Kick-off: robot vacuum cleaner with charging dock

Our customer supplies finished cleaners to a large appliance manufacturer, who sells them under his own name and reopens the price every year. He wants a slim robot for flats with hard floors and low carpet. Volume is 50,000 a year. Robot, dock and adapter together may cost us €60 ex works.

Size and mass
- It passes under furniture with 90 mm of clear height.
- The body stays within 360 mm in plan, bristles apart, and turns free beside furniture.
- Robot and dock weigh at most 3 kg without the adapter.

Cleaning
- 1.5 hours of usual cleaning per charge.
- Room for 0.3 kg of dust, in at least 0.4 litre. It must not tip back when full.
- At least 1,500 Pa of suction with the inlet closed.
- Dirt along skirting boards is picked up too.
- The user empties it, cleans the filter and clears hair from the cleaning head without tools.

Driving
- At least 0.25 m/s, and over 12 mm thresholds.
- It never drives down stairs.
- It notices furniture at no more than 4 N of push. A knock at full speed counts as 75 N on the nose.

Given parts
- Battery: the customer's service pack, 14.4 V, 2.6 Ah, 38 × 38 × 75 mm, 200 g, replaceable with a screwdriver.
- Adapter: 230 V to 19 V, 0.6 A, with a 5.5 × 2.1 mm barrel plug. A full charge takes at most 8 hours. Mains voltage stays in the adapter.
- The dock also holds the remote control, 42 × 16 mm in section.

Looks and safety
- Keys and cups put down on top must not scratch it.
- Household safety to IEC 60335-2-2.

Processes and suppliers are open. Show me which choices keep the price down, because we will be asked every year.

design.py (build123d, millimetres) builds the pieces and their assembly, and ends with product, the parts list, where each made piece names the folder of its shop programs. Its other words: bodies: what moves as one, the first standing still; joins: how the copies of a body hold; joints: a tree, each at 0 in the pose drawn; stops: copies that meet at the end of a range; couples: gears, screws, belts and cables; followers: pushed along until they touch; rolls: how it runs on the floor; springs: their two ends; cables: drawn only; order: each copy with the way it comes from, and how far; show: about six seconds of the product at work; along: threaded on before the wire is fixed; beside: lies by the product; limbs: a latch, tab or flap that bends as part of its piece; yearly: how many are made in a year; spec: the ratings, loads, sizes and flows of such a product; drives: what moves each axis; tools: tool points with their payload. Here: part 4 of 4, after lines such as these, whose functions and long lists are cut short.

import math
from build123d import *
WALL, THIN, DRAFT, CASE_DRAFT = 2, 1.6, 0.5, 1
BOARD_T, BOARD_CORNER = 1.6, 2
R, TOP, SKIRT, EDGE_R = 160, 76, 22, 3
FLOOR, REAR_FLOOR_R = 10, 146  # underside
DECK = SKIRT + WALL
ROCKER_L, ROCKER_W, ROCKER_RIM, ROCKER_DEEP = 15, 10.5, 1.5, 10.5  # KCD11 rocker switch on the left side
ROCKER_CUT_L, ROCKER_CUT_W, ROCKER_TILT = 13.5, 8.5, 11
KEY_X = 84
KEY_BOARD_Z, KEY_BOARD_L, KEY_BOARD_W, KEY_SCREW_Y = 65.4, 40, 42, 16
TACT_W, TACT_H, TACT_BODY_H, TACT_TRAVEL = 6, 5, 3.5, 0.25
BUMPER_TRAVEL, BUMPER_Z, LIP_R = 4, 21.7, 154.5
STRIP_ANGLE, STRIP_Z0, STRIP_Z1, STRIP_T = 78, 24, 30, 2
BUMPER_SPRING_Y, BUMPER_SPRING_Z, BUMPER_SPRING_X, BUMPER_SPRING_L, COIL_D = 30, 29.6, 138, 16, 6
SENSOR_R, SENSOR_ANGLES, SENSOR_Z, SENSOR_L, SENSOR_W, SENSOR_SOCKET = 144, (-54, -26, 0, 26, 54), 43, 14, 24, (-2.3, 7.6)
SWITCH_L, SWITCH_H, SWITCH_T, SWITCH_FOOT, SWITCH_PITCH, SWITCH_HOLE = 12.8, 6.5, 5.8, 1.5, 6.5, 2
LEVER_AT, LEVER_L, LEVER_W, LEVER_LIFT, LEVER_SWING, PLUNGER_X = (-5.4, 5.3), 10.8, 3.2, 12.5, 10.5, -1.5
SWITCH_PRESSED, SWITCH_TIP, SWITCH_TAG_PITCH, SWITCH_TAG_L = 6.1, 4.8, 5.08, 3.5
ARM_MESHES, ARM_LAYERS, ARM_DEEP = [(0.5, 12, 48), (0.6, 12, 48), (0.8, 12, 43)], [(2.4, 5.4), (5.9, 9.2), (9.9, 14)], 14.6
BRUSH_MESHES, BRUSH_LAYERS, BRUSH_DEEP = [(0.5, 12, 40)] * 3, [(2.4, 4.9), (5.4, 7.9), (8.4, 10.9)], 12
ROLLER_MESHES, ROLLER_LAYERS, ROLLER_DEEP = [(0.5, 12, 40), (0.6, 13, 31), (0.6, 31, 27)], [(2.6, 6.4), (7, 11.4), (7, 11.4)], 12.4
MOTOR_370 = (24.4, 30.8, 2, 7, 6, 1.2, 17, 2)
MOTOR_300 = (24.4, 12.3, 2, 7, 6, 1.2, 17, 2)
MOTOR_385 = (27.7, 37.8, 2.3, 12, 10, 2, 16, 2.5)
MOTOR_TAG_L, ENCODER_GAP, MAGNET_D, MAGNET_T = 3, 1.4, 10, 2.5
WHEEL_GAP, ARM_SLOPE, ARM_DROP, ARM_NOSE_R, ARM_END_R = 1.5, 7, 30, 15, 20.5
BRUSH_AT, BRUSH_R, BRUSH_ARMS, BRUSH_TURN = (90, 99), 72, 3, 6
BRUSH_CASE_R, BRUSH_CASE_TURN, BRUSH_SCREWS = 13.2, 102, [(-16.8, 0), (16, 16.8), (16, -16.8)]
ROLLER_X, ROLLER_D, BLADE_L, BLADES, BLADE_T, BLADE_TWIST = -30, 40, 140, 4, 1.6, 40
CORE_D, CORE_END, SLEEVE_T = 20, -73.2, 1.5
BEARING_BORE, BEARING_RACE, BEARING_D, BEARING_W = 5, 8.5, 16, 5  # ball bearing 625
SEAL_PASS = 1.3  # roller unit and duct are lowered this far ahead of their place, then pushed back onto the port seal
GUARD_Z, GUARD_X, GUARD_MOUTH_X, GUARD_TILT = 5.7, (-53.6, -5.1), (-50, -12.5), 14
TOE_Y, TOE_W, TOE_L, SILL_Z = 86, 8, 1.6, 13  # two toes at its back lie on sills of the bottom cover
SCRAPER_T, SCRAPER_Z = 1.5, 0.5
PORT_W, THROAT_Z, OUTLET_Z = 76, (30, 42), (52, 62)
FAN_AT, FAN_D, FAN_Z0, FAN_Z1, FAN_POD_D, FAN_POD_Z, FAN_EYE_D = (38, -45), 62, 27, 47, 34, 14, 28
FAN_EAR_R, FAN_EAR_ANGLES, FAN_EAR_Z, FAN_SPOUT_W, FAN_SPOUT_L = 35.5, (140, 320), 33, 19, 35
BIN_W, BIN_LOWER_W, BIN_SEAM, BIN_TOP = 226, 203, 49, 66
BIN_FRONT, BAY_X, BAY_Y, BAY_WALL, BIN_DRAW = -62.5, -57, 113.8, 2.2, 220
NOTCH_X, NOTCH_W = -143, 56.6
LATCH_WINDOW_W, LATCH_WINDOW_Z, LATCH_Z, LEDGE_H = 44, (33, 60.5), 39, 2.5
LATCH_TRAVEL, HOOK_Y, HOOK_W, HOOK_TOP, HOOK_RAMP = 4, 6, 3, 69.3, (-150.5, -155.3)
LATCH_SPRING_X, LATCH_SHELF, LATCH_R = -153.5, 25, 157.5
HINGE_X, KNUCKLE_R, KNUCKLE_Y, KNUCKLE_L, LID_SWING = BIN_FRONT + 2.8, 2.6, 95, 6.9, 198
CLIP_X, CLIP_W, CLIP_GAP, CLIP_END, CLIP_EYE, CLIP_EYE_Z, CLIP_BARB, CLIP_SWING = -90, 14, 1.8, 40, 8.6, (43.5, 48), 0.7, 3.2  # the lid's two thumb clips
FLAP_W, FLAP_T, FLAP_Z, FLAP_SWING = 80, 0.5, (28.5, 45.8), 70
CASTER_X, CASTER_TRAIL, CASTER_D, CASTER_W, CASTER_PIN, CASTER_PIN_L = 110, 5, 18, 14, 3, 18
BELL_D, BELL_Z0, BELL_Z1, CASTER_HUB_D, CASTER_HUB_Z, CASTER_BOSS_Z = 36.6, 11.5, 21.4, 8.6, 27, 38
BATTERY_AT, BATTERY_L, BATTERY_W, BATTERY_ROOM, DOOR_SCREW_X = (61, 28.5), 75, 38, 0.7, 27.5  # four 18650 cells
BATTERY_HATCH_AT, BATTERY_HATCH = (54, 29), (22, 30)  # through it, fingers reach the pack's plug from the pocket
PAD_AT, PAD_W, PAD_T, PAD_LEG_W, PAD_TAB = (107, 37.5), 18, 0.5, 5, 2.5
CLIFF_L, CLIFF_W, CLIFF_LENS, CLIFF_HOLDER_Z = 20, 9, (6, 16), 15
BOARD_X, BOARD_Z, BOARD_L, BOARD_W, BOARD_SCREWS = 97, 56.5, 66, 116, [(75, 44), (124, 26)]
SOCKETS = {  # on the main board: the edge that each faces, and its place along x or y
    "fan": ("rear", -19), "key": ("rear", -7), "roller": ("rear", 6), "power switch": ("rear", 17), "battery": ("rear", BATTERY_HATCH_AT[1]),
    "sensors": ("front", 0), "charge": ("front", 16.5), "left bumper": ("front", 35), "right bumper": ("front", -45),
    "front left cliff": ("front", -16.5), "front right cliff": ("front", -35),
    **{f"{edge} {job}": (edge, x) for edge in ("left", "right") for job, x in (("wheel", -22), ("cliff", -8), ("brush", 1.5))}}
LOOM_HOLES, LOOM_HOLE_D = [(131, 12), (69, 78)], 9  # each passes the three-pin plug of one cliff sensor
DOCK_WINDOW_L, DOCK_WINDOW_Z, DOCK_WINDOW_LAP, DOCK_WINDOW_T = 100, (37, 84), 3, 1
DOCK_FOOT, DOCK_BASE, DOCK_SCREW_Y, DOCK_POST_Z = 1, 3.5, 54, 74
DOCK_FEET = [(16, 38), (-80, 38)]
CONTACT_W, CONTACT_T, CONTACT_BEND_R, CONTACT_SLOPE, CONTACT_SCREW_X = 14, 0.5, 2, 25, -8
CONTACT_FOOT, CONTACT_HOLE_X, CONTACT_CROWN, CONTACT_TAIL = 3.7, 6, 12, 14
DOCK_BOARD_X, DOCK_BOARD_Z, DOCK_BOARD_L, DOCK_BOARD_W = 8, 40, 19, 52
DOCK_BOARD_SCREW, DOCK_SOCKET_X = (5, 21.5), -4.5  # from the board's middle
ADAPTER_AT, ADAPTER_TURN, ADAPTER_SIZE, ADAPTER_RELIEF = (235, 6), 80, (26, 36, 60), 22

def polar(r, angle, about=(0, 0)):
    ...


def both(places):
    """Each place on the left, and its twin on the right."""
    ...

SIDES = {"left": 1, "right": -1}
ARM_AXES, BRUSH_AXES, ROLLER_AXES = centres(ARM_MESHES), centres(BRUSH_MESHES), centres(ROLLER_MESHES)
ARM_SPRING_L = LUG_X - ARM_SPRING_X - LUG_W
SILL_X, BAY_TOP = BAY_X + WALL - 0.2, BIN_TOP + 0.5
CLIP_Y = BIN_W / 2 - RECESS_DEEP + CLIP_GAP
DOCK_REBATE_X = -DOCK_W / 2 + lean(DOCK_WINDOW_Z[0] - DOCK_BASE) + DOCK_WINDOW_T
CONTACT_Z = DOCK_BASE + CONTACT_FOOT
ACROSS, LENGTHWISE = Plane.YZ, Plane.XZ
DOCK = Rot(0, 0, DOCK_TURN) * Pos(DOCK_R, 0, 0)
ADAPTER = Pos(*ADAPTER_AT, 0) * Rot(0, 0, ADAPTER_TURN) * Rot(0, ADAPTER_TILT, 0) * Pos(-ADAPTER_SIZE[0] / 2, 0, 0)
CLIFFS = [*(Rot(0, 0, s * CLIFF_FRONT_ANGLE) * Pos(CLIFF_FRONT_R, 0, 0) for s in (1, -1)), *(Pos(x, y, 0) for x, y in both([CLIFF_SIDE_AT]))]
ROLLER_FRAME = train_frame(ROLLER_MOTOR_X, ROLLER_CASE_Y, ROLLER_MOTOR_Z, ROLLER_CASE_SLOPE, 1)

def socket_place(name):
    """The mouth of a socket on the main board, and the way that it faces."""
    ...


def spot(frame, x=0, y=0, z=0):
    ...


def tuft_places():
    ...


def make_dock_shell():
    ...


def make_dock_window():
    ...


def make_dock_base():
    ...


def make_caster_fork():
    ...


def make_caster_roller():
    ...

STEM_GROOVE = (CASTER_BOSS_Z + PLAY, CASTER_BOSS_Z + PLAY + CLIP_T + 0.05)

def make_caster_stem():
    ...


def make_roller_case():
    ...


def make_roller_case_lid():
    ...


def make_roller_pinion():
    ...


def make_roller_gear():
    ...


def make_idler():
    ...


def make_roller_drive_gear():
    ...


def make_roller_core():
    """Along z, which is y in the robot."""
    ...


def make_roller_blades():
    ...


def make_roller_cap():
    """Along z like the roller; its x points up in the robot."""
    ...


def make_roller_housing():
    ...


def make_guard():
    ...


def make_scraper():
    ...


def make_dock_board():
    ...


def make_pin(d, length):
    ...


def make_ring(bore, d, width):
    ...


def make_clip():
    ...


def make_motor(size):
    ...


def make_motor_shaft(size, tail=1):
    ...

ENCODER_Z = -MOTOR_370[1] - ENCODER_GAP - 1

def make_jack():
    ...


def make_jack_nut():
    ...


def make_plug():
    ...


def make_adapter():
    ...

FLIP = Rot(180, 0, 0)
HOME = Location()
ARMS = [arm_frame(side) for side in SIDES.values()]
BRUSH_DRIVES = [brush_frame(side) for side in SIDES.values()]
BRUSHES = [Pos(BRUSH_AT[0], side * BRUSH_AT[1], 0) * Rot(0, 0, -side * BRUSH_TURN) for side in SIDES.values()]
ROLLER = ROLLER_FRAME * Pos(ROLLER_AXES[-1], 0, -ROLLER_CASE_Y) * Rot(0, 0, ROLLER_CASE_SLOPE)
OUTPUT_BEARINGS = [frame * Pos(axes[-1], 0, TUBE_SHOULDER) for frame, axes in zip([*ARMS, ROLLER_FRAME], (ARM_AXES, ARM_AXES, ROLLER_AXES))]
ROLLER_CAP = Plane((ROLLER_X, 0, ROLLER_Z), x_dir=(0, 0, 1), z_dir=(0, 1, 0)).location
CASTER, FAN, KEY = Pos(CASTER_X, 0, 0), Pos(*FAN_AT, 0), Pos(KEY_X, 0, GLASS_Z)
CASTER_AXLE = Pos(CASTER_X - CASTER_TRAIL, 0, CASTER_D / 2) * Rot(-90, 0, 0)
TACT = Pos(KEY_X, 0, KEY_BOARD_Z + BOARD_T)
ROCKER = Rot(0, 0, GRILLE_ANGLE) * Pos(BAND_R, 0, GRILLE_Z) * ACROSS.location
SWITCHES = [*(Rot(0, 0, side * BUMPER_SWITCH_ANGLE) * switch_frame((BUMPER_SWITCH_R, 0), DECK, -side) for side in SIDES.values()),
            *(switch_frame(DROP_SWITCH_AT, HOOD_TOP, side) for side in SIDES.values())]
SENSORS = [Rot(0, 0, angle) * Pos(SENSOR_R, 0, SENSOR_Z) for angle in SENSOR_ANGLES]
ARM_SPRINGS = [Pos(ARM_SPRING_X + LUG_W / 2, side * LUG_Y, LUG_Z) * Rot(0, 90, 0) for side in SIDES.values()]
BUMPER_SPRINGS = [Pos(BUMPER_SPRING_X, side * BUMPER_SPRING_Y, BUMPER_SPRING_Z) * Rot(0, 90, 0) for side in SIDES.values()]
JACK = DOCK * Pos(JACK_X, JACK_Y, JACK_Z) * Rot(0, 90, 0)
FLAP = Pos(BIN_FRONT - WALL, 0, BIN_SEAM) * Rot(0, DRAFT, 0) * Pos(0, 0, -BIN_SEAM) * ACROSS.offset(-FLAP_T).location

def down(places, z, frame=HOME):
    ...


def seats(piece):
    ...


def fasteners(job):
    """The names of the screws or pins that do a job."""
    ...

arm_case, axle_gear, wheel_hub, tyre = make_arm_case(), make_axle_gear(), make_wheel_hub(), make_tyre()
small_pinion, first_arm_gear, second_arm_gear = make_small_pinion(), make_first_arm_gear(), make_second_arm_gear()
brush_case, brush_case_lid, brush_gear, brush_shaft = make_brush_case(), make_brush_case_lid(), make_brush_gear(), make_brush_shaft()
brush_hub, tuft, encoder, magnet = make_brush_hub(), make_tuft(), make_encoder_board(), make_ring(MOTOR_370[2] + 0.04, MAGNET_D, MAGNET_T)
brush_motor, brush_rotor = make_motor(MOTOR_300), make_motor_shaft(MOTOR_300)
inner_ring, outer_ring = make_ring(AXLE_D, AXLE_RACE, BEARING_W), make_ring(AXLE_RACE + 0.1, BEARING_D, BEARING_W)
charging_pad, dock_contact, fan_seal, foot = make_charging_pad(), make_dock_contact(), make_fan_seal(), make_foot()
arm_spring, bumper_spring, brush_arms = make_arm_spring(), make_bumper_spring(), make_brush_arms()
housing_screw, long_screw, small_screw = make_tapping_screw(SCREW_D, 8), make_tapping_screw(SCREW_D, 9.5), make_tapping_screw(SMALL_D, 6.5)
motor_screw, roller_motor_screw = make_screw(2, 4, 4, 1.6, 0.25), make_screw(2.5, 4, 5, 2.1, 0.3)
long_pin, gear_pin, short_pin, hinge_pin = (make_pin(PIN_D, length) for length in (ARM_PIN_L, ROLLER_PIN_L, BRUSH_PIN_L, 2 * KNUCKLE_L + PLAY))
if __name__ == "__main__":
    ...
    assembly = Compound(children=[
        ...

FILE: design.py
        *[frame * Pos(ARM_AXES[1], 0, 0) * first_arm_gear for frame in ARMS],  # First arm gear
        *[frame * Pos(ARM_AXES[2], 0, 0) * second_arm_gear for frame in ARMS],  # Second arm gear
        *[frame * Pos(ARM_AXES[3], 0, 0) * axle_gear for frame in ARMS],  # Axle gear
        *[place * inner_ring for place in OUTPUT_BEARINGS],  # Output bearing inner ring
        *[place * outer_ring for place in OUTPUT_BEARINGS],  # Output bearing outer ring
        *[frame * Pos(ARM_AXES[3], 0, 0) * wheel_hub for frame in ARMS],  # Wheel hub
        *[frame * Pos(ARM_AXES[3], 0, 0) * tyre for frame in ARMS],  # Tyre
        CASTER * make_caster_fork(),  # Caster fork-1
        CASTER * make_caster_stem(),  # Caster stem-1
        CASTER * Pos(0, 0, STEM_GROOVE[0]) * make_clip(),  # Caster clip-1
        CASTER_AXLE * make_caster_roller(),  # Caster roller-1
        CASTER_AXLE * Pos(0, 0, -CASTER_PIN_L / 2) * make_pin(CASTER_PIN, CASTER_PIN_L),  # Caster pin-1
        *[frame * brush_case for frame in BRUSH_DRIVES],  # Brush case
        *[frame * brush_case_lid for frame in BRUSH_DRIVES],  # Brush case lid
        *[frame * brush_motor for frame in BRUSH_DRIVES],  # Brush motor
        *[frame * brush_rotor for frame in BRUSH_DRIVES],  # Brush motor rotor
        *[frame * Pos(BRUSH_AXES[k + 1], 0, BRUSH_LAYERS[k][0] - BRUSH_LAYERS[0][0]) * brush_gear for frame in BRUSH_DRIVES for k in (0, 1)],  # Brush gear
        *[frame * Pos(BRUSH_AXES[3], 0, 0) * Rot(0, 0, side * (BRUSH_CASE_TURN + BRUSH_TURN)) * brush_shaft for frame, side in zip(BRUSH_DRIVES, SIDES.values())],  # Brush shaft
        *[frame * brush_hub for frame in BRUSHES],  # Brush hub
        *[frame * brush_arms for frame in BRUSHES],  # Brush arms
        *[frame * place * tuft for frame in BRUSHES for place in tuft_places()],  # Tuft
        HOME * make_roller_housing(),  # Roller housing-1
        ROLLER_FRAME * make_roller_case(),  # Roller case-1
        ROLLER_FRAME * make_roller_case_lid(),  # Roller case lid-1
        ROLLER_FRAME * make_motor(MOTOR_385),  # Roller motor-1
        ROLLER_FRAME * make_motor_shaft(MOTOR_385),  # Roller motor rotor-1
        ROLLER_FRAME * make_roller_pinion(),  # Roller pinion-1
        ROLLER_FRAME * Pos(ROLLER_AXES[1], 0, 0) * make_roller_gear(),  # Roller gear-1
        ROLLER_FRAME * Pos(ROLLER_AXES[2], 0, 0) * make_idler(),  # Idler-1
        ROLLER_FRAME * Pos(ROLLER_AXES[3], 0, 0) * make_roller_drive_gear(),  # Roller drive gear-1
        ROLLER * make_roller_core(),  # Roller core-1
        ROLLER * make_roller_blades(),  # Roller blades-1
        ROLLER_CAP * make_roller_cap(),  # Roller cap-1
        ROLLER_CAP * Pos(0, 0, CORE_END) * make_ring(BEARING_BORE, BEARING_RACE, BEARING_W),  # Bearing inner ring-1
        ROLLER_CAP * Pos(0, 0, CORE_END) * make_ring(BEARING_RACE + 0.1, BEARING_D, BEARING_W),  # Bearing outer ring-1
        HOME * make_guard(),  # Guard-1
        Pos(GUARD_MOUTH_X[0], 0, (FLOOR + SCRAPER_Z) / 2) * ACROSS.location * make_scraper(),  # Scraper-1
        DOCK * make_dock_shell(),  # Dock shell-1
        DOCK * Pos(DOCK_REBATE_X - DOCK_WINDOW_T, 0, sum(DOCK_WINDOW_Z) / 2) * ACROSS.location * make_dock_window(),  # Dock window-1
        DOCK * make_dock_base(),  # Dock base-1
        DOCK * Pos(DOCK_BOARD_X, 0, DOCK_BOARD_Z) * make_dock_board(),  # Dock board-1
        *[DOCK * Pos(x, y, CONTACT_Z) * Rot(0, 0, 180) * dock_contact for x, y in both([(CONTACT_SCREW_X + CONTACT_HOLE_X, PAD_AT[1])])],  # Dock contact
        *[place * foot for place in down(both(DOCK_FEET), DOCK_FOOT, DOCK)],  # Dock foot
        JACK * make_jack(),  # Dock socket-1
        JACK * Pos(0, 0, -WALL - 4.1) * make_jack_nut(),  # Socket nut-1
        JACK * make_plug(),  # Adapter plug-1
        ADAPTER * make_adapter(),  # Adapter-1
        *[place * housing_screw for place in seats("Housing screw")],  # Housing screw
        *[place * long_screw for place in seats("Long screw")],  # Long screw
        *[place * small_screw for place in seats("Small screw")],  # Small screw
        *[place * motor_screw for place in seats("Motor screw")],  # Motor screw
        *[place * roller_motor_screw for place in seats("Roller motor screw")],  # Roller motor screw
        *[place * long_pin for place in seats("Long pin")],  # Long pin
        *[place * gear_pin for place in seats("Gear pin")],  # Gear pin
        *[place * short_pin for place in seats("Short pin")],  # Short pin
        *[place * hinge_pin for place in seats("Hinge pin")],  # Hinge pin
    ])


# ---- The product
def made(name, material, finish, **more):
    return {name: {"folder": name.lower().replace(" ", "_"), "material": material, "finish": finish, **more}}


def unit(fixed, moving, bought, grams, finishes, **more):
    """A bought unit that moves, as its two parts."""
    return {fixed: {"bought": bought, "grams": grams[0], "finish": finishes[0], **more}, moving: {"bought": bought, "grams": grams[1], "finish": finishes[1]}}


def motor(name, bought, size, grams):
    holes = [{"male": False, "d": size[7], "pitch": 0.2 + size[7] / 10, "from": [x, y, 0], "to": [x, y, -3]} for x, y in both([(0, size[6] / 2)])]
    return unit(name, f"{name} rotor", bought, (grams - size[1] / 30, size[1] / 30), ("zinc steel", "stainless steel"), threads=holes)


def copies(name, count):
    return [f"{name}-{k + 1}" for k in range(count)]


def way(frame, x=0, y=0, z=1):
    return [round(b - a, 6) for a, b in zip(spot(frame), spot(frame, x, y, z))]


def hinge(name, on, frame, x=0, z=0, **more):
    return {"name": name, "type": "hinge", "on": on, "moves": name, "at": spot(frame, x, 0, z), "axis": way(frame), **more}


def slide(name, on, at, axis, travel, **more):
    return {"name": name, "type": "slide", "on": on, "moves": name, "at": at, "axis": axis, "range": [0, travel], **more}


def put(names, origin=None, travel=30, **more):
    return {"put": [names] if isinstance(names, str) else list(names), **({"from": origin, "travel": travel} if origin else {}), **more}


def group(name, *steps):
    return {"group": name, "steps": list(steps)}


def pinned(job, *holders):
    return [[pin, holder, "press"] for holder in holders for pin in fasteners(job)]


def train(joints, gears, meshes):
    """Each shaft of a gear train follows the next, from the motor's to the output."""
    return [{"follows": joints[k], "drive": joints[k + 1], "ratio": -b / a, "between": gears[k:k + 2]} for k, (_, a, b) in enumerate(meshes)]


UP, DOWN, FRONT, BACK, LEFT, RIGHT = [0, 0, 1], [0, 0, -1], [1, 0, 0], [-1, 0, 0], [0, 1, 0], [0, -1, 0]
GLOSS, BLACK, SMOKE, DARK, WHITE, IVORY = "#0e0e10 plastic", "#1b1b1d plastic", "#39444f plastic", "#08080c plastic", "white plastic", "#e6dfc8 plastic"
POM, NYLON, FILLED = "acetal (POM)", "PA6", "PA6-GF30"
PIECES = {
    **made("Chassis", "ABS", BLACK), **made("Top cover", "ABS", GLOSS), **made("Bottom cover", "ABS", BLACK), **made("Battery door", "ABS", BLACK),
    **made("Bezel", "ABS", GLOSS), **made("Key ring", "ABS", "chrome"), **made("Key", "PC", DARK),  # these three, top cover and bumper get a clear hard coat
    **made("Bumper", "ABS", GLOSS), **made("Bumper window", "PC", DARK), **made("Bumper strip", "rubber", "black rubber"), **made("Bumper retainer", "ABS", BLACK),
    **made("Sensor shroud", "ABS", BLACK),
    **made("Bin", "ABS", SMOKE), **made("Bin lid", "ABS", SMOKE), **made("Latch housing", "ABS", SMOKE), **made("Latch", POM, GLOSS),
    **made("Filter tray", "ABS", "grey plastic"), **made("Filter mesh", "fabric", "white fabric"), **made("Prefilter", "foam", "black foam"),
    **made("Inlet flap", "rubber", "black rubber"), **made("Port seal", "foam", "black foam"),
    **made("Bay gasket", "foam", "black foam"), **made("Fan seal", "foam", "black foam"), **made("Duct", "ABS", BLACK), **made("Duct lid", "ABS", BLACK),
    **made("Left hood", "ABS", BLACK), **made("Right hood", "ABS", BLACK),
    **made("Arm case", FILLED, BLACK), **made("Left arm lid", FILLED, BLACK), **made("Right arm lid", FILLED, BLACK),
    **made("Small pinion", POM, WHITE), **made("First arm gear", NYLON, IVORY), **made("Second arm gear", POM, WHITE), **made("Axle gear", NYLON, IVORY),
    **made("Wheel hub", "ABS", "grey plastic"), **made("Tyre", "TPE", "black rubber"),
    **made("Caster fork", POM, BLACK), **made("Caster roller", NYLON, WHITE), **made("Caster stem", "cold-heading steel C10C", "zinc steel"),
    **made("Brush case", NYLON, BLACK), **made("Brush case lid", NYLON, BLACK), **made("Brush gear", NYLON, IVORY), **made("Brush shaft", POM, WHITE),
    **made("Brush hub", "ABS", BLACK), **made("Brush arms", "TPE", "black rubber"),
    **made("Roller housing", "ABS", BLACK), **made("Roller case", FILLED, BLACK), **made("Roller case lid", FILLED, BLACK),
    **made("Roller pinion", POM, WHITE), **made("Roller gear", NYLON, IVORY), **made("Idler", POM, WHITE), **made("Roller drive gear", NYLON, IVORY),
    **made("Roller core", "ABS", "grey plastic"), **made("Roller blades", "TPE", "dark grey rubber"), **made("Roller cap", POM, "grey plastic"),
    **made("Guard", "ABS", BLACK), **made("Scraper", "rubber", "black rubber"),
    **made("Arm spring", "spring steel", "steel"), **made("Bumper spring", "spring steel", "steel"), **made("Latch spring", "stainless steel 304", "stainless steel"),
    **made("Charging pad", "brass C260", "nickel", set=True), **made("Dock contact", "phosphor bronze", "nickel", flexible=True),
    **made("Dock shell", "ABS", GLOSS), **made("Dock base", "ABS", BLACK), **made("Dock window", "PC", DARK),
    **made("Main board", "FR4", "green"), **made("Key board", "FR4", "green"), **made("Sensor board", "FR4", "green"), **made("Dock board", "FR4", "green"),
    **motor("Wheel motor", "DC motor 370 with knurled shaft, 12 V 0.35 A, 5600 rpm, stall 1.4 A", MOTOR_370, 50),
    **motor("Brush motor", "DC motor 300 with knurled shaft, 12 V 0.1 A, 7000 rpm, stall 0.4 A", MOTOR_300, 22),
    **motor("Roller motor", "DC motor 385 with knurled shaft, 12 V 0.8 A, 9500 rpm, stall 4.3 A", MOTOR_385, 75),
    **unit("Fan", "Fan impeller", "brushless vacuum motor with centrifugal fan, driver and tacho, 14.4 V 18 W, 18000 rpm, 1800 Pa sealed", (95, 35), (BLACK, WHITE)),
    **unit("Microswitch", "Microswitch lever", "KW10 lever microswitch 12.8 x 5.8, 1 A, 0.3 N", (0.5, 0.1), (BLACK, "stainless steel")),
    **unit("Bumper switch", "Bumper switch lever", "KW10 microswitch 12.8 x 5.8 with 22 mm lever, 1 A, 0.15 N", (0.5, 0.15), (BLACK, "stainless steel")),
    **unit("Power switch", "Power switch rocker", "rectangular rocker switch 15 x 10.5, cut-out 13.5 x 8.5, 1-pole, 3 A", (1.6, 0.4), (BLACK, BLACK)),
    **unit("Key switch", "Key switch plunger", "TS-1102S tact switch, 5 high, 50 mA, 1.6 N", (0.25, 0.05), (BLACK, BLACK)),
    "Glass": {"bought": "toughened black glass disc 296 x 2, edges ground", "material": "glass", "finish": "#0b0b10 plastic", "grams": 338},  # clear glass printed black behind
    "Battery": {"bought": "lithium-ion pack 4S1P 18650, 14.4 V 2600 mAh, with protection, thermistor and Micro-Fit plug", "finish": "blue plastic", "grams": 200},
    "Encoder": {"bought": "Hall encoder board, 22 round, 3.3 V", "finish": "green plastic", "grams": 2},
    "Encoder magnet": {"bought": "ferrite ring magnet 10 x 2 x 2.5, multipole", "finish": "dark grey plastic", "grams": 0.9},
    "Cliff sensor": {"bought": "infrared reflective cliff sensor, 3.3 V 20 mA", "finish": DARK, "grams": 2},
    "Pleated filter": {"bought": "pleated HEPA filter cartridge 100 x 48 x 14", "finish": "white paper", "grams": 14},
    "Tray seal": {"bought": "self-adhesive foam tape, soft closed-cell EPDM, 6 x 3, 595 long", "material": "foam", "finish": "black foam", "grams": 1.2},
    "Filter seal": {"bought": "self-adhesive foam tape, soft closed-cell EPDM, 6 x 3, 305 long", "material": "foam", "finish": "black foam", "grams": 0.6},
    "Tuft": {"bought": "tuft of 0.2 mm nylon bristles, heat-set to droop 6.5 mm", "material": NYLON, "finish": BLACK, "grams": 0.3, "flexible": True},
    "Output bearing inner ring": {"bought": "BEARING 688"}, "Output bearing outer ring": {"bought": "BEARING 688"},
    "Bearing inner ring": {"bought": "BEARING 625"}, "Bearing outer ring": {"bought": "BEARING 625"},
    **unit("Adapter", "Adapter plug", "plug-in power adapter 230 V to 19 V 0.6 A, with lead and 5.5 x 2.1 plug", (65, 4), (BLACK, BLACK)),
    "Dock socket": {"bought": "JACK 5.5x2.1"}, "Socket nut": {"bought": "ISO4035 M8x1"}, "Dock foot": {"bought": "FOOT 8x1"},
    "Caster clip": {"bought": "DIN6799 3.2"}, "Caster pin": {"bought": "knurled axle pin for plastics, 3 x 18", "finish": "stainless steel", "grams": 1},
    "Housing screw": {"bought": "TAPPING 2.6x8"}, "Long screw": {"bought": "TAPPING 2.6x9.5"}, "Small screw": {"bought": "TAPPING 2.2x6.5"},
    "Motor screw": {"bought": "ISO7045 M2x4"}, "Roller motor screw": {"bought": "ISO7045 M2.5x4"},  # both go in with thread lock
    "Long pin": {"bought": "ISO2338 2x16"}, "Gear pin": {"bought": "ISO2338 2x14"}, "Short pin": {"bought": "ISO2338 2x12"},
    "Hinge pin": {"bought": "knurled hinge pin for plastics, 2 x 14", "finish": "stainless steel", "grams": 0.35}}

BODIES = {
    "body": ["Chassis-1"],
    "bumper": ["Bumper-1", "Bumper window-1", "Bumper strip-1", "Bumper retainer-1", *fasteners("retainer")],
    "bin": ["Bin-1", "Latch housing-1", "Latch spring-1", "Filter tray-1", "Filter mesh-1", "Prefilter-1", "Pleated filter-1", "Filter seal-1", "Tray seal-1", "Inlet flap-1", *fasteners("hinge pins")],
    "bin lid": ["Bin lid-1"], "latch": ["Latch-1"], "key": ["Key-1"], "key plunger": ["Key switch plunger-1"], "power switch": ["Power switch rocker-1"],
    "caster": ["Caster fork-1", "Caster stem-1", "Caster clip-1"], "caster roller": ["Caster roller-1", "Caster pin-1"], "fan": ["Fan impeller-1"],
    "roller": ["Roller drive gear-1", "Roller core-1", "Roller blades-1", "Bearing outer ring-1", "Output bearing inner ring-3"],
    "idler": ["Idler-1"], "roller gear": ["Roller gear-1"], "roller rotor": ["Roller motor rotor-1", "Roller pinion-1"],
    "dock": ["Dock base-1", "Dock shell-1", "Dock window-1", "Dock board-1", "Dock socket-1", "Socket nut-1", "Adapter plug-1", "Adapter-1",
             *copies("Dock contact", 2), *copies("Dock foot", 4), *fasteners("dock"), *fasteners("dock board"), *fasteners("contacts")]}
JOINS = [
    ["Glass-1", "Top cover-1", "glue"], ["Bezel-1", "Top cover-1", "glue"], ["Key ring-1", "Bezel-1", "glue"], ["Key switch-1", "Key board-1", "solder"], ["Power switch-1", "Top cover-1", "snap"],
    ["Bumper window-1", "Bumper-1", "glue"], ["Bumper strip-1", "Bumper-1", "glue"], ["Bay gasket-1", "Chassis-1", "glue"],
    ["Latch housing-1", "Bin-1", "weld"], ["Duct lid-1", "Duct-1", "weld"],  # ultrasonic; the ridge that melts away isn't drawn
    ["Filter mesh-1", "Filter tray-1", "glue"], ["Prefilter-1", "Filter mesh-1", "rests"],
    ["Filter tray-1", "Bin-1", "rests"], ["Pleated filter-1", "Prefilter-1", "rests"],  # their foam tapes grip as well, and the lid's ribs keep them down
    ["Tray seal-1", "Filter tray-1", "glue"], ["Filter seal-1", "Pleated filter-1", "glue"], ["Inlet flap-1", "Bin-1", "glue"], ["Port seal-1", "Chassis-1", "glue"],
    ["Fan seal-1", "Fan-1", "glue"], ["Fan seal-2", "Fan-1", "glue"], *pinned("hinge pins", "Bin-1"),
    ["Adapter plug-1", "Dock socket-1", "press"],  # it is plugged in, and its spring contacts hold it
    *[[name, "Chassis-1", "stake"] for name in copies("Charging pad", 2)],  # two tabs are folded over inside
    *[[name, "Chassis-1", "glue"] for name in copies("Cliff sensor", 4)],
    ["Caster stem-1", "Caster fork-1", "press"], ["Caster pin-1", "Caster roller-1", "press"], ["Caster clip-1", "Caster stem-1", "snap"],
    *pinned("roller pins", "Roller case-1", "Roller case lid-1"), ["Roller pinion-1", "Roller motor rotor-1", "press"],
    ["Output bearing outer ring-3", "Roller case-1", "press"], ["Output bearing inner ring-3", "Roller drive gear-1", "press"],
    ["Roller blades-1", "Roller core-1", "overmould"], ["Bearing outer ring-1", "Roller core-1", "press"], ["Bearing inner ring-1", "Roller cap-1", "press"],
    ["Scraper-1", "Guard-1", "glue"], ["Guard-1", "Bottom cover-1", "snap"], ["Dock window-1", "Dock shell-1", "glue"], *[[foot, "Dock base-1", "glue"] for foot in copies("Dock foot", 4)]]
UNDOCK = 400
ROLLER_SHAFTS = ["roller rotor", "roller gear", "idler", "roller"]
JOINTS = [
    slide("dock", "body", spot(DOCK), FRONT, UNDOCK, loose=True),
    slide("bumper", "body", [R, 0, DECK], BACK, BUMPER_TRAVEL),  # hit on one side, it also slides up to 2.8 mm aside along its V windows
    slide("bin", "body", [-R, 0, SKIRT], BACK, BIN_DRAW, comes_out=True, after={"latch": LATCH_TRAVEL}),
    slide("latch", "bin", [LATCH_SPRING_X, 0, LATCH_Z], DOWN, LATCH_TRAVEL),
    hinge("bin lid", "bin", Pos(HINGE_X, 0, BIN_SEAM) * Rot(-90, 0, 0), range=[0, LID_SWING], holds_by=["Bin lid-1", "Bin-1"],
          after={"latch": LATCH_TRAVEL, "bin": BIN_DRAW, **{f"{name} lid clip": CLIP_SWING for name in SIDES}}),
    slide("key", "body", spot(KEY), DOWN, TACT_TRAVEL), slide("key plunger", "body", spot(TACT), DOWN, TACT_TRAVEL),
    hinge("power switch", "body", ROCKER * Pos(0, 0, ROCKER_RIM / 2) * Rot(-90, 0, 0), range=[0, 2 * ROCKER_TILT], holds_by=["Power switch rocker-1", "Power switch-1"]),
    hinge("caster", "body", CASTER, z=CASTER_HUB_Z), hinge("caster roller", "caster", CASTER_AXLE), hinge("fan", "body", FAN, z=FAN_Z0),
    *[hinge(name, "body", ROLLER_FRAME, x) for name, x in zip(ROLLER_SHAFTS, ROLLER_AXES)]]
STOPS = [
    {"joint": "bumper", "at": 0, "between": ["Bumper retainer-1", "Chassis-1"]}, {"joint": "bumper", "at": BUMPER_TRAVEL, "between": ["Bumper-1", "Chassis-1"]},
    {"joint": "latch", "at": 0, "between": ["Latch-1", "Latch housing-1"]}, {"joint": "latch", "at": LATCH_TRAVEL, "between": ["Latch-1", "Latch housing-1"]},
    {"joint": "bin lid", "at": 0, "between": ["Bin lid-1", "Bin-1"]}]
COUPLES = train(ROLLER_SHAFTS, ["Roller pinion-1", "Roller gear-1", "Idler-1", "Roller drive gear-1"], ROLLER_MESHES)
FOLLOWERS = [{"joint": "key plunger", "between": ["Key switch plunger-1", "Key-1"], "toward": -1}]
SPRINGS = [{"copy": "Latch spring-1", "from": ["bin", [LATCH_SPRING_X, 0, LATCH_SHELF]], "to": ["latch", [LATCH_SPRING_X, 0, LATCH_Z]]}]
DRIVES = [
    {"joint": "roller", "by": ["Roller motor-1", "Roller motor rotor-1"], "rated": 0.04, "peak": 0.11, "speed": 1150 * 6},  # the peak is at the 2 A limit
    {"joint": "fan", "by": ["Fan-1", "Fan impeller-1"], "rated": 0.006, "peak": 0.012, "speed": 18000 * 6}]
LIMBS = [{"name": "inlet flap", "of": "Inlet flap-1", "box": [[-FLAP_W, FLAP_Z[0] - 1, -1], [FLAP_W, THROAT_Z[1], 1]], "at": spot(FLAP, 0, THROAT_Z[1]), "axis": LEFT, "range": [0, FLAP_SWING]}]
SIDE_GROUPS = []

# The left and the right side: wheel arm, side brush and their switches
for n, (name, side) in enumerate(SIDES.items(), 1):
    arm, drive, hood, lid = ARMS[n - 1], BRUSH_DRIVES[n - 1], f"{name.title()} hood-1", f"{name.title()} arm lid-1"
    inner, outer = (f"Output bearing {ring} ring-{n}" for ring in ("inner", "outer"))
    tufts = copies("Tuft", 2 * BRUSH_ARMS)[(n - 1) * BRUSH_ARMS:n * BRUSH_ARMS]
    wheel_shafts = [f"{name} {shaft}" for shaft in ("wheel rotor", "first arm gear", "second arm gear", "wheel")]
    wheel_gears = [f"{gear}-{n}" for gear in ("Small pinion", "First arm gear", "Second arm gear", "Axle gear")]
    brush_shafts = [f"{name} {shaft}" for shaft in ("brush rotor", "first brush gear", "second brush gear", "brush")]
    brush_gears = [f"Small pinion-{n + 2}", f"Brush gear-{2 * n - 1}", f"Brush gear-{2 * n}", f"Brush shaft-{n}"]
    BODIES |= {shaft: [gear] for shaft, gear in zip(wheel_shafts + brush_shafts, wheel_gears + brush_gears)}
    BODIES[f"{name} arm"] = [f"Arm case-{n}", lid, f"Wheel motor-{n}", f"Encoder-{n}", outer, *fasteners(f"{name} arm pins"), *fasteners(f"{name} arm lid"), *fasteners(f"{name} wheel motor")]
    BODIES[f"{name} wheel rotor"] += [f"Wheel motor rotor-{n}", f"Encoder magnet-{n}"]
    BODIES[f"{name} wheel"] += [f"Wheel hub-{n}", f"Tyre-{n}", inner, *fasteners(f"{name} wheel")]
    BODIES[f"{name} brush rotor"] += [f"Brush motor rotor-{n}"]
    BODIES[f"{name} brush"] += [f"Brush hub-{n}", f"Brush arms-{n}", *tufts, *fasteners(f"{name} brush")]
    JOINS += [
        *pinned(f"{name} arm pins", f"Arm case-{n}", lid), [outer, f"Arm case-{n}", "press"], [inner, wheel_gears[3], "press"],
        *pinned(f"{name} brush pins", f"Brush case-{n}"), pinned(f"{name} brush pins", f"Brush case lid-{n}")[0],  # the second pin stands in the lid's slot
        [wheel_gears[0], f"Wheel motor rotor-{n}", "press"], [f"Encoder magnet-{n}", f"Wheel motor rotor-{n}", "glue"], [f"Encoder-{n}", f"Wheel motor-{n}", "solder"],
        [brush_gears[0], f"Brush motor rotor-{n}", "press"], [f"Tyre-{n}", f"Wheel hub-{n}", "overmould"], *[[f"Brush arms-{n}", insert, "overmould"] for insert in (f"Brush hub-{n}", *tufts)],
        [f"Bumper switch-{n}", "Chassis-1", "snap"], [f"Microswitch-{n}", hood, "snap"]]
    JOINTS += [
        hinge(f"{name} arm", "body", arm, axis=RIGHT, range=[0, ARM_DROP], lifted=True),
        *[hinge(shaft, f"{name} arm", arm, x, axis=LEFT) for shaft, x in zip(wheel_shafts, ARM_AXES)],
        *[hinge(shaft, "body", drive, x, axis=[0, 0, -side]) for shaft, x in zip(brush_shafts, BRUSH_AXES)]]
    for job, k, lever, pusher in (("bumper", n, f"Bumper switch lever-{n}", "Bumper-1"), ("drop", n + 2, f"Microswitch lever-{n}", lid)):
        BODIES[f"{name} {job} switch"] = [lever]
        JOINTS.append(hinge(f"{name} {job} switch", "body", SWITCHES[k - 1] * Pos(*LEVER_AT, SWITCH_T / 2) * FLIP, range=[0, LEVER_SWING]))
        FOLLOWERS.append({"joint": f"{name} {job} switch", "between": [lever, pusher], "toward": -1})
    (near, far), root = sorted((side * (CLIP_Y - 0.5), side * BAY_Y)), BIN_TOP - WALL - 1
    LIMBS.append({"name": f"{name} lid clip", "of": "Bin lid-1", "box": [[CLIP_X - CLIP_W / 2 - 0.5, near, CLIP_END - 1], [CLIP_X + CLIP_W / 2 + 0.5, far, root]],
                  "at": [CLIP_X, side * (CLIP_Y + THIN / 2), root], "axis": [side, 0, 0], "range": [0, CLIP_SWING]})
    STOPS += [{"joint": f"{name} arm", "at": 0, "between": [f"Arm case-{n}", hood]}, {"joint": f"{name} arm", "at": ARM_DROP, "between": [lid, hood]}]
    COUPLES += train(wheel_shafts, wheel_gears, ARM_MESHES) + train(brush_shafts, brush_gears, BRUSH_MESHES)
    SPRINGS += [
        {"copy": f"Arm spring-{n}", "from": ["body", spot(ARM_SPRINGS[n - 1])], "to": [f"{name} arm", spot(ARM_SPRINGS[n - 1], z=ARM_SPRING_L)]},
        {"copy": f"Bumper spring-{n}", "from": ["body", spot(BUMPER_SPRINGS[n - 1])], "to": ["bumper", spot(BUMPER_SPRINGS[n - 1], z=BUMPER_SPRING_L)]}]
    DRIVES += [
        {"joint": f"{name} wheel", "by": [f"Wheel motor-{n}", f"Wheel motor rotor-{n}"], "rated": 0.12, "peak": 0.55, "speed": 85 * 6},
        {"joint": f"{name} brush", "by": [f"Brush motor-{n}", f"Brush motor rotor-{n}"], "rated": 0.024, "peak": 0.09, "speed": 160 * 6}]
    out, inward = way(arm), way(arm, z=-1)
    SIDE_GROUPS += [  # tyre and brush arms aren't slid on: they are moulded round their inserts
        group(f"{name} wheel", put(f"Wheel hub-{n}"), put(f"Tyre-{n}", inward)),
        group(f"{name} arm", put(f"Arm case-{n}"), put([inner, outer], out), put(fasteners(f"{name} arm pins"), out), put([f"Wheel motor-{n}", f"Wheel motor rotor-{n}"], inward, 45),
              put(fasteners(f"{name} wheel motor"), out), put(f"Encoder-{n}", inward), put(f"Encoder magnet-{n}", inward), *[put(gear, out, 40) for gear in wheel_gears],
              put(lid, out), put(fasteners(f"{name} arm lid"), out), put(f"@{name} wheel", inward), put(fasteners(f"{name} wheel"), inward)),
        group(f"{name} brush drive", put(f"Brush case-{n}"), put(fasteners(f"{name} brush pins"), DOWN), put([f"Brush motor-{n}", f"Brush motor rotor-{n}"], UP),
              put(fasteners(f"{name} brush motor"), DOWN), *[put(gear, DOWN) for gear in brush_gears], put(f"Brush case lid-{n}", DOWN, 40)),
        group(f"{name} brush", put([f"Brush hub-{n}", *tufts]), put(f"Brush arms-{n}", UP))]

DOCK_FRONT, DOCK_REAR = way(DOCK, -1, 0, 0), way(DOCK, 1, 0, 0)
ORDER = [
    *SIDE_GROUPS,
    group("caster", put("Caster fork-1"), put("Caster stem-1", DOWN, 40), put("Caster roller-1", DOWN), put("Caster pin-1", LEFT)),
    group("roller drive", put("Roller case-1"), put(["Output bearing inner ring-3", "Output bearing outer ring-3"], LEFT), put(fasteners("roller pins"), LEFT),
          put(["Roller motor-1", "Roller motor rotor-1"], RIGHT), put(fasteners("roller motor"), LEFT),
          *[put(gear, LEFT, 40) for gear in ("Roller pinion-1", "Roller gear-1", "Idler-1", "Roller drive gear-1", "Roller case lid-1")], put(fasteners("roller case lid"), LEFT)),
    group("roller", put("Roller core-1"), put("Roller blades-1", LEFT, 160), put(["Bearing inner ring-1", "Bearing outer ring-1"], RIGHT), put("Roller cap-1", RIGHT)),  # the blades are moulded on
    group("roller unit", put("Roller housing-1"), put("@roller", DOWN, 40), put("@roller drive", LEFT, 60), put(fasteners("roller drive"), LEFT)),
    group("guard", put("Guard-1"), put("Scraper-1", FRONT, 15)),
    group("fan", put(["Fan-1", "Fan impeller-1"]), put("Fan seal-1", DOWN), put("Fan seal-2", UP)),
    group("duct", put("Duct-1"), put("Duct lid-1", UP)),
    group("key board", put("Key board-1"), put(["Key switch-1", "Key switch plunger-1"], UP)),
    group("top", put("Top cover-1"), put("Glass-1", UP), put("Bezel-1", UP), put("Key ring-1", UP), put("Key-1", DOWN), put("@key board", DOWN), put(fasteners("key board"), DOWN),
          put(["Power switch-1", "Power switch rocker-1"], way(ROCKER))),
    group("bumper", put("Bumper-1"), put("Bumper window-1", FRONT, 130), put("Bumper strip-1", FRONT, 140)),
    group("latch", put("Latch housing-1"), put("Latch-1", FRONT), put("Latch spring-1", FRONT)),
    group("tray", put("Filter tray-1"), put("Tray seal-1", in_place="wound"), put("Filter mesh-1", UP), put("Prefilter-1", UP)),
    group("filter", put("Pleated filter-1"), put("Filter seal-1", in_place="wound")),
    group("bin", put("Bin-1"), put("@latch", BACK), put("Inlet flap-1", BACK, 10), *[put(layer, UP) for layer in ("@tray", "@filter", "Bin lid-1")],
          *[put(pin, out) for pin, out in zip(fasteners("hinge pins"), (LEFT, RIGHT))]),
    group("dock shell", put("Dock shell-1"), put("Dock window-1", DOCK_FRONT), put("Dock socket-1", DOCK_REAR), put("Socket nut-1", DOCK_FRONT, 12)),
    group("dock", put("Dock base-1"), put(copies("Dock foot", 4), DOWN), put(copies("Dock contact", 2), UP), put(fasteners("contacts"), UP), put("Dock board-1", UP), put(fasteners("dock board"), UP),
          put("@dock shell", UP, 90), put(fasteners("dock"), DOWN, 85)),
    put("Chassis-1"), put(copies("Charging pad", 2), DOWN), put(copies("Cliff sensor", 4), DOWN), put("@caster", DOWN, 45), put("Caster clip-1", BACK, 8),
    *[put([f"Bumper switch-{k}", f"Bumper switch lever-{k}"], UP) for k in (1, 2)], put(copies("Bumper spring", 2), FRONT),
    put(["@left brush drive", "@right brush drive"], UP, 70), put(fasteners("brush drives"), UP, 50),
    put("@fan", UP, 70), put(fasteners("fan"), UP, 50),
    put("Port seal-1", FRONT, 10), put("@roller unit", path=[[SEAL_PASS, 0, 0], [0, 0, 70]]), put(fasteners("roller unit"), UP, 60),
    put("@duct", path=[[SEAL_PASS, 0, 2], [0, 0, 30]]), put(fasteners("duct"), UP), put("Bay gasket-1", BACK),
    put(["@left arm", "@right arm"], UP, 80), put(["Left hood-1", "Right hood-1"], UP, 50), put(fasteners("hoods"), UP, 40),
    *[put([f"Microswitch-{k}", f"Microswitch lever-{k}"], UP) for k in (1, 2)], put(copies("Arm spring", 2), UP),
    *[put(copies(piece, len(SENSORS)), UP) for piece in ("Sensor board", "Sensor shroud")], put(fasteners("sensor boards"), UP),
    put("Main board-1", UP), put(fasteners("main board"), UP),  # all looms are plugged in now; those of key and power switch reach the cover while it lies beside
    put("@top", UP, 60), put(fasteners("top cover"), DOWN, 60),
    put("@bumper", FRONT, 160), put("Bumper retainer-1", DOWN), put(fasteners("retainer"), DOWN),
    put("@bin", DOWN, 70),  # it can also go in last, from the back: the cover's edge then presses the latch down by its ramps
    put("Bottom cover-1", DOWN), put(fasteners("bottom cover"), DOWN), put("Battery-1", DOWN, 60), put("Battery door-1", DOWN), put(fasteners("battery door"), DOWN),

    put("@guard", turn={"at": [SILL_X, 0, SILL_Z], "axis": LEFT, "angle": GUARD_TILT}, path=[[TOE_L + 0.7, 0, 0], [0, 0, -30]]),  # toes first, then swung up until it latches
    put(["@left brush", "@right brush"], DOWN), put([*fasteners("left brush"), *fasteners("right brush")], DOWN),
    put("@dock", DOCK_REAR, 100), put("Adapter plug-1", DOCK_REAR, 10), put("Adapter-1", UP, 100)]


def cable(d, finish, *points, body="body"):
    """A run through places. A place may come with its heading and its body; else it heads from the place before to the place after."""
    places = [Vector(p if isinstance(p[0], (int, float)) else p[0]) for p in points]
    through = []
    for k, (point, at) in enumerate(zip(points, places)):
        if isinstance(point[0], (int, float)):
            point = (at, (at - places[k - 1]).normalized() + (places[k + 1] - at).normalized())
        through.append([point[2] if len(point) > 2 else body, [round(v, 2) for v in at], [round(v, 3) for v in Vector(point[1]).normalized()]])
    return {"d": d, "finish": finish, "through": through}


def pair(starts, path, ends, **more):
    """A red and a black wire that run side by side."""
    return [cable(WIRE_D, finish, start, *[(x + k * 0.8 * WIRE_D, y, z + k * 0.8 * WIRE_D) for x, y, z in path], end, **more) for k, (finish, start, end) in enumerate(zip((RED, WIRE), starts, ends))]


def leaving(frame, at, heading, *body):
    return (spot(frame, *at), way(frame, *heading), *body)


def plugged(name, aside=0, deep=1.5):
    """The end of a cable in a socket of the main board."""
    x, y, heading = socket_place(name)
    return leaving(Pos(BOARD_X + x, y, BOARD_Z + BOARD_T + 2.2) * Rot(0, 0, heading), (-deep, aside, 0), BACK)


def switch_tags(frame):
    return [leaving(frame, (x, -SWITCH_FOOT - SWITCH_TAG_L, SWITCH_T / 2), RIGHT) for x in (-SWITCH_TAG_PITCH, 0)]


def motor_tags(frame, size, heading=DOWN):
    return [leaving(frame, (0, side * size[0] / 3, -size[1] - MOTOR_TAG_L), heading) for side in (1, -1)]


def on_dock(*places):
    return [spot(DOCK, *at) for at in places]


# Supply rails
#   19 V, 0.6 A: adapter, dock socket, dock board (fuse, 5 V for its beacon), contacts, pads, then the BQ24650 on the main board, which charges at 0.53 A to 16.76 V by itself and wakes a flat pack.
#   14.4 V, 3 A, and 6.9 A for the half second until stalled drives are cut: protected pack, AWG 18 leads, 8.5 A Micro-Fit plug, slow 5 A fuse, 12 A MOSFET, then the drivers,
#     which pulse it down to 12 V for the can motors. The power switch carries only that MOSFET's gate current; with it off, no motor has power.
#   3.3 V, 0.5 A: step-down converter on the main board, fed from the pack or the dock, for controller, gyroscope, radio, key board and sensors. At rest, cliff sensors and encoders are switched off.
# Drivers, inputs and their cables
#   Wheel motors, 1.4 A stalled: a DRV8871 bridge each, which also brakes; one six-pin loom takes motor, Hall encoder and drop switch.
#   Roller motor, held to 2 A by its shunt: low-side MOSFET, wire pair. Brush motors, 0.4 A stalled: a low-side MOSFET, a shunt that shows a jam and a wire pair each.
#   Fan, 1.25 A: its own driver, fed, set and counted through a four-core lead.
#   Bumper switches, five infrared boards, four cliff sensors and the key: controller inputs, a lead each. Drop, cliff, bump and key stop the drives.
WIRE_D, POWER_D, LEAD_D, CORD_D = 1, 1.8, 1.6, 2.6
RED, WIRE, RIBBON = "red plastic", "black plastic", "white plastic"
DOCK_SOCKETS = [[leaving(DOCK, (DOCK_BOARD_X + DOCK_SOCKET_X + x, side * (DOCK_BOARD_W / 2 - 1.5), DOCK_BOARD_Z + BOARD_T + 2.2), (0, -side, 0)) for x in (side * half, -side * half)] for side, half in ((1, 1), (-1, 2))]
CONTACT_ENDS = [leaving(DOCK, (CONTACT_SCREW_X + 4.5, y, CONTACT_Z + CONTACT_T), UP) for y in (PAD_AT[1], -PAD_AT[1])]
SLACK = [(48, 56, BACK), (28, 56, BACK), (22, 62, UP), (28, 68, FRONT), (46, 67, FRONT)]  # it lets the pack drop out of its pocket
KEY_LOOP = [(44, -3, 68.5), (-12, -4, 67.5), (-24, -16, 67.5), (-12, -28, 67.5), (36, -18, 67.5), (53, -9, 62.5)]  # 200 mm of lead lie on the duct, so that the top cover can be laid aside
SWITCH_LOOP = [(-50.5, 119, 52), (-50, 98, 57), (-30, 76, 65), (24, 68, 66), (34, 58, 66), (24, 49, 66), (-26, 46, 67), (-36, 35, 67), (-26, 24, 67), (24, 19, 66), (50, 17, 61)]  # likewise
CABLES = [
    *[cable(POWER_D, finish, ((BATTERY_HATCH_AT[0], BATTERY_HATCH_AT[1] + y, FLOOR + WALL + BATTERY_W), UP), *[((x, BATTERY_HATCH_AT[1] + y, z), heading) for x, z, heading in SLACK], plugged("battery", -y))
      for finish, y in ((RED, 3), (RIBBON, 0), (WIRE, -3))],
    *[cable(WIRE_D, finish, ((*polar(FAN_D / 2 - 2, 62 + 2 * y, FAN_AT), FAN_Z1), UP), plugged("fan", -y)) for finish, y in ((RED, 3), (WIRE, 1), (RIBBON, -1), (RIBBON, -3))],
    *[cable(WIRE_D, finish, ((KEY_X - KEY_BOARD_L / 2, k * 1.25, KEY_BOARD_Z + BOARD_T + 2.2), BACK), *[(x, y, z + k * WIRE_D) for x, y, z in KEY_LOOP], plugged("key", -k * 1.25))
      for finish, k in ((RED, 1), (WIRE, 0), (RIBBON, -1))],
    *pair([leaving(ROCKER, (x, 0, -ROCKER_DEEP - 6), DOWN) for x in (0, 5)], SWITCH_LOOP, [plugged("power switch", s) for s in (0.75, -0.75)]),
    *pair(motor_tags(ROLLER_FRAME, MOTOR_385), [(14, 27, 46), (30, 14, 55), (48, 7, 59)], [plugged("roller", s, deep=3) for s in (-1.25, 1.25)]),
    cable(CORD_D, "black rubber", leaving(ADAPTER, (0, 0, ADAPTER_SIZE[2] + ADAPTER_RELIEF), UP), (238, 54, 80), (234, 74, 68), (238, 104, 40), (256, 104, 12), (264, 72, 14), leaving(JACK, (0, 0, 22), DOWN), body="dock"),
    *pair([leaving(JACK, (0, y, -13), DOWN) for y in (-2, 2)], on_dock((2, 35, 26), (-8, 42, 36), (-10, 44, 58), (-2, 43, 66), (3, 40, 54), (3, 34, 44.5)), DOCK_SOCKETS[0], body="dock"),
    cable(WIRE_D, RED, CONTACT_ENDS[0], *on_dock((0, 26, 15), (3, -20, 20), (3, -36, 32), (1.5, -33, 42)), DOCK_SOCKETS[1][0], body="dock"),
    cable(WIRE_D, WIRE, CONTACT_ENDS[1], *on_dock((3, -40, 32), (5.5, -35, 42.5)), DOCK_SOCKETS[1][1], body="dock")]
for k, (frame, angle) in enumerate(zip(SENSORS, SENSOR_ANGLES)):
    side, far = math.copysign(1, angle), abs(angle) > 30
    path = [(*polar(130, 0.8 * angle), 64), (120, side * 48, 66.5)] * far + [(139 + 2 * far, side * 28, 66), (143 + 2 * far, side * 13, 63)] * (angle != 0)
    CABLES += pair([leaving(frame, (SENSOR_SOCKET[0] + x, SENSOR_SOCKET[1], BOARD_T + 4.2), UP) for x in (-1, 1)], path, [plugged("sensors", 3 * (k - 2) + s) for s in (-0.6, 0.6)])
for n, (name, side) in enumerate(SIDES.items(), 1):
    def flank(*places):
        return [(x, side * y, z) for x, y, z in places]

    (front_x, front_y), (side_x, side_y) = LOOM_HOLES
    bumper_y, cliff_y = abs(SOCKETS[f"{name} bumper"][1]), SOCKETS[f"front {name} cliff"][1]
    CABLES += [
        cable(LEAD_D, RIBBON, leaving(ARMS[n - 1], (-7.6, 0, ENCODER_Z - 4.5), DOWN, f"{name} arm"), *flank((57, 74, 52), (67, 71, 62)), plugged(f"{name} wheel")),
        *pair([(*tag, f"{name} arm") for tag in motor_tags(ARMS[n - 1], MOTOR_370)], flank((50, 75, 55), (63, 73, 63)), [plugged(f"{name} wheel", s) for s in (-5, -3)]),
        *pair(switch_tags(SWITCHES[n + 1]), flank((21, 120, 62), (31, 106, 64), (52, 90, 64), (74, 72, 63)), [plugged(f"{name} wheel", s) for s in (3, 5)]),
        *pair([(at, UP) for at, _ in switch_tags(SWITCHES[n - 1])], flank((110, 86, 40), (114, 68, 38), (121, 48, 38), (133, bumper_y + 1, 47), (139, bumper_y, 55)), [plugged(f"{name} bumper", s) for s in (0.6, -0.6)]),
        *[cable(WIRE_D, finish, (tag, (0, side, 0.5)), (tag[0], side * 71, 57.5), plugged(f"{name} brush", s)) for finish, (tag, _), s in zip((RED, WIRE), motor_tags(BRUSH_DRIVES[n - 1], MOTOR_300), (-1, 1))],
        cable(LEAD_D, RIBBON, leaving(CLIFFS[n + 1], (0, -side * CLIFF_L / 2, 16), (0, -side, 0)), *flank((66, 86, 15.5)), ((side_x, side * side_y, DECK), UP), *flank((72, 78, 44), (84, 73, 59)), plugged(f"{name} cliff")),
        cable(LEAD_D, RIBBON, leaving(CLIFFS[n - 1], (0, -side * CLIFF_L / 2, 16), (0, -side, 0)), ((front_x, side * (front_y - 1), DECK), UP),
              (132, side * front_y - 8, 35), (133, cliff_y + 1, 46), (139, cliff_y, 55), plugged(f"front {name} cliff")),
        cable(WIRE_D, (RED, WIRE)[n - 1], ((PAD_AT[0] + PAD_W / 2 - PAD_TAB, side * PAD_AT[1], FLOOR + WALL + PAD_T), UP), *flank((113, 34, 28)),
              *[(119, -10, 40)] * (side < 0), (124, 14 + 2 * side, 44), (137, 17.5 + side, 54), plugged("charge", 2 * side))]

product = {
    "name": "Robot vacuum cleaner with charging dock",
    "yearly": 50000,
    "pieces": PIECES,
    "bodies": BODIES,
    "joins": JOINS,
    "joints": JOINTS,
    "stops": STOPS,
    "couples": COUPLES,
    "followers": FOLLOWERS,
    "limbs": LIMBS,
    "springs": SPRINGS,
    "drives": DRIVES,
    "tools": [{"on": "Bin-1", "at": [(BIN_FRONT + NOTCH_X) / 2, 0, SKIRT], "payload_kg": 0.3}],
    "rolls": {"along": FRONT, "wheels": [["left wheel", "Tyre-1"], ["right wheel", "Tyre-2"], ["caster roller", "Caster roller-1"]]},
    "beside": ["Adapter-1"],
    "cables": CABLES,
    "order": ORDER,
    "show": [
        {"move": {"key": TACT_TRAVEL}, "seconds": 0.2}, {"move": {"key": 0}, "seconds": 0.2},
        {"move": {"roll": -UNDOCK, "dock": UNDOCK, "caster": 180}, "seconds": 1.5},
        {"move": {"roll": -UNDOCK / 3, "dock": UNDOCK / 3, "caster": 360, "left brush": 1440, "right brush": 1440, "roller": 3600, "fan": 7200}, "seconds": 2.5, "steady": True},
        {"move": {"bumper": BUMPER_TRAVEL}, "seconds": 0.2}, {"move": {"bumper": 0}, "seconds": 0.2},
        {"move": {"latch": LATCH_TRAVEL}, "seconds": 0.2}, {"move": {"bin": 120}, "seconds": 0.7}, {"move": {"bin": 0}, "seconds": 0.7}, {"move": {"latch": 0}, "seconds": 0.2}],
    "spec": {
        "grams": 2640,  # an estimate: about 2.5 kg for the robot and 140 g for the dock, without the adapter
        "volts": 14.4,
        "watts": 22,
        "run_hours": 1.5,
        "loads": [{"on": "Bumper-1", "newtons": 75, "way": BACK, "at": [R, 0, STRIP_Z0]}],  # a knock at full speed, which drives it 4 mm back onto the deck's edge
        "flows": [{"of": "air", "in": [ROLLER_X + 12, 0, FLOOR - 2], "out": [FAN_AT[0] - (FAN_D - FAN_SPOUT_W) / 2, FAN_AT[1] - FAN_SPOUT_L + 2, (FAN_Z0 + FAN_Z1) / 2],
                   "open": {"inlet flap": FLAP_SWING}}]}}
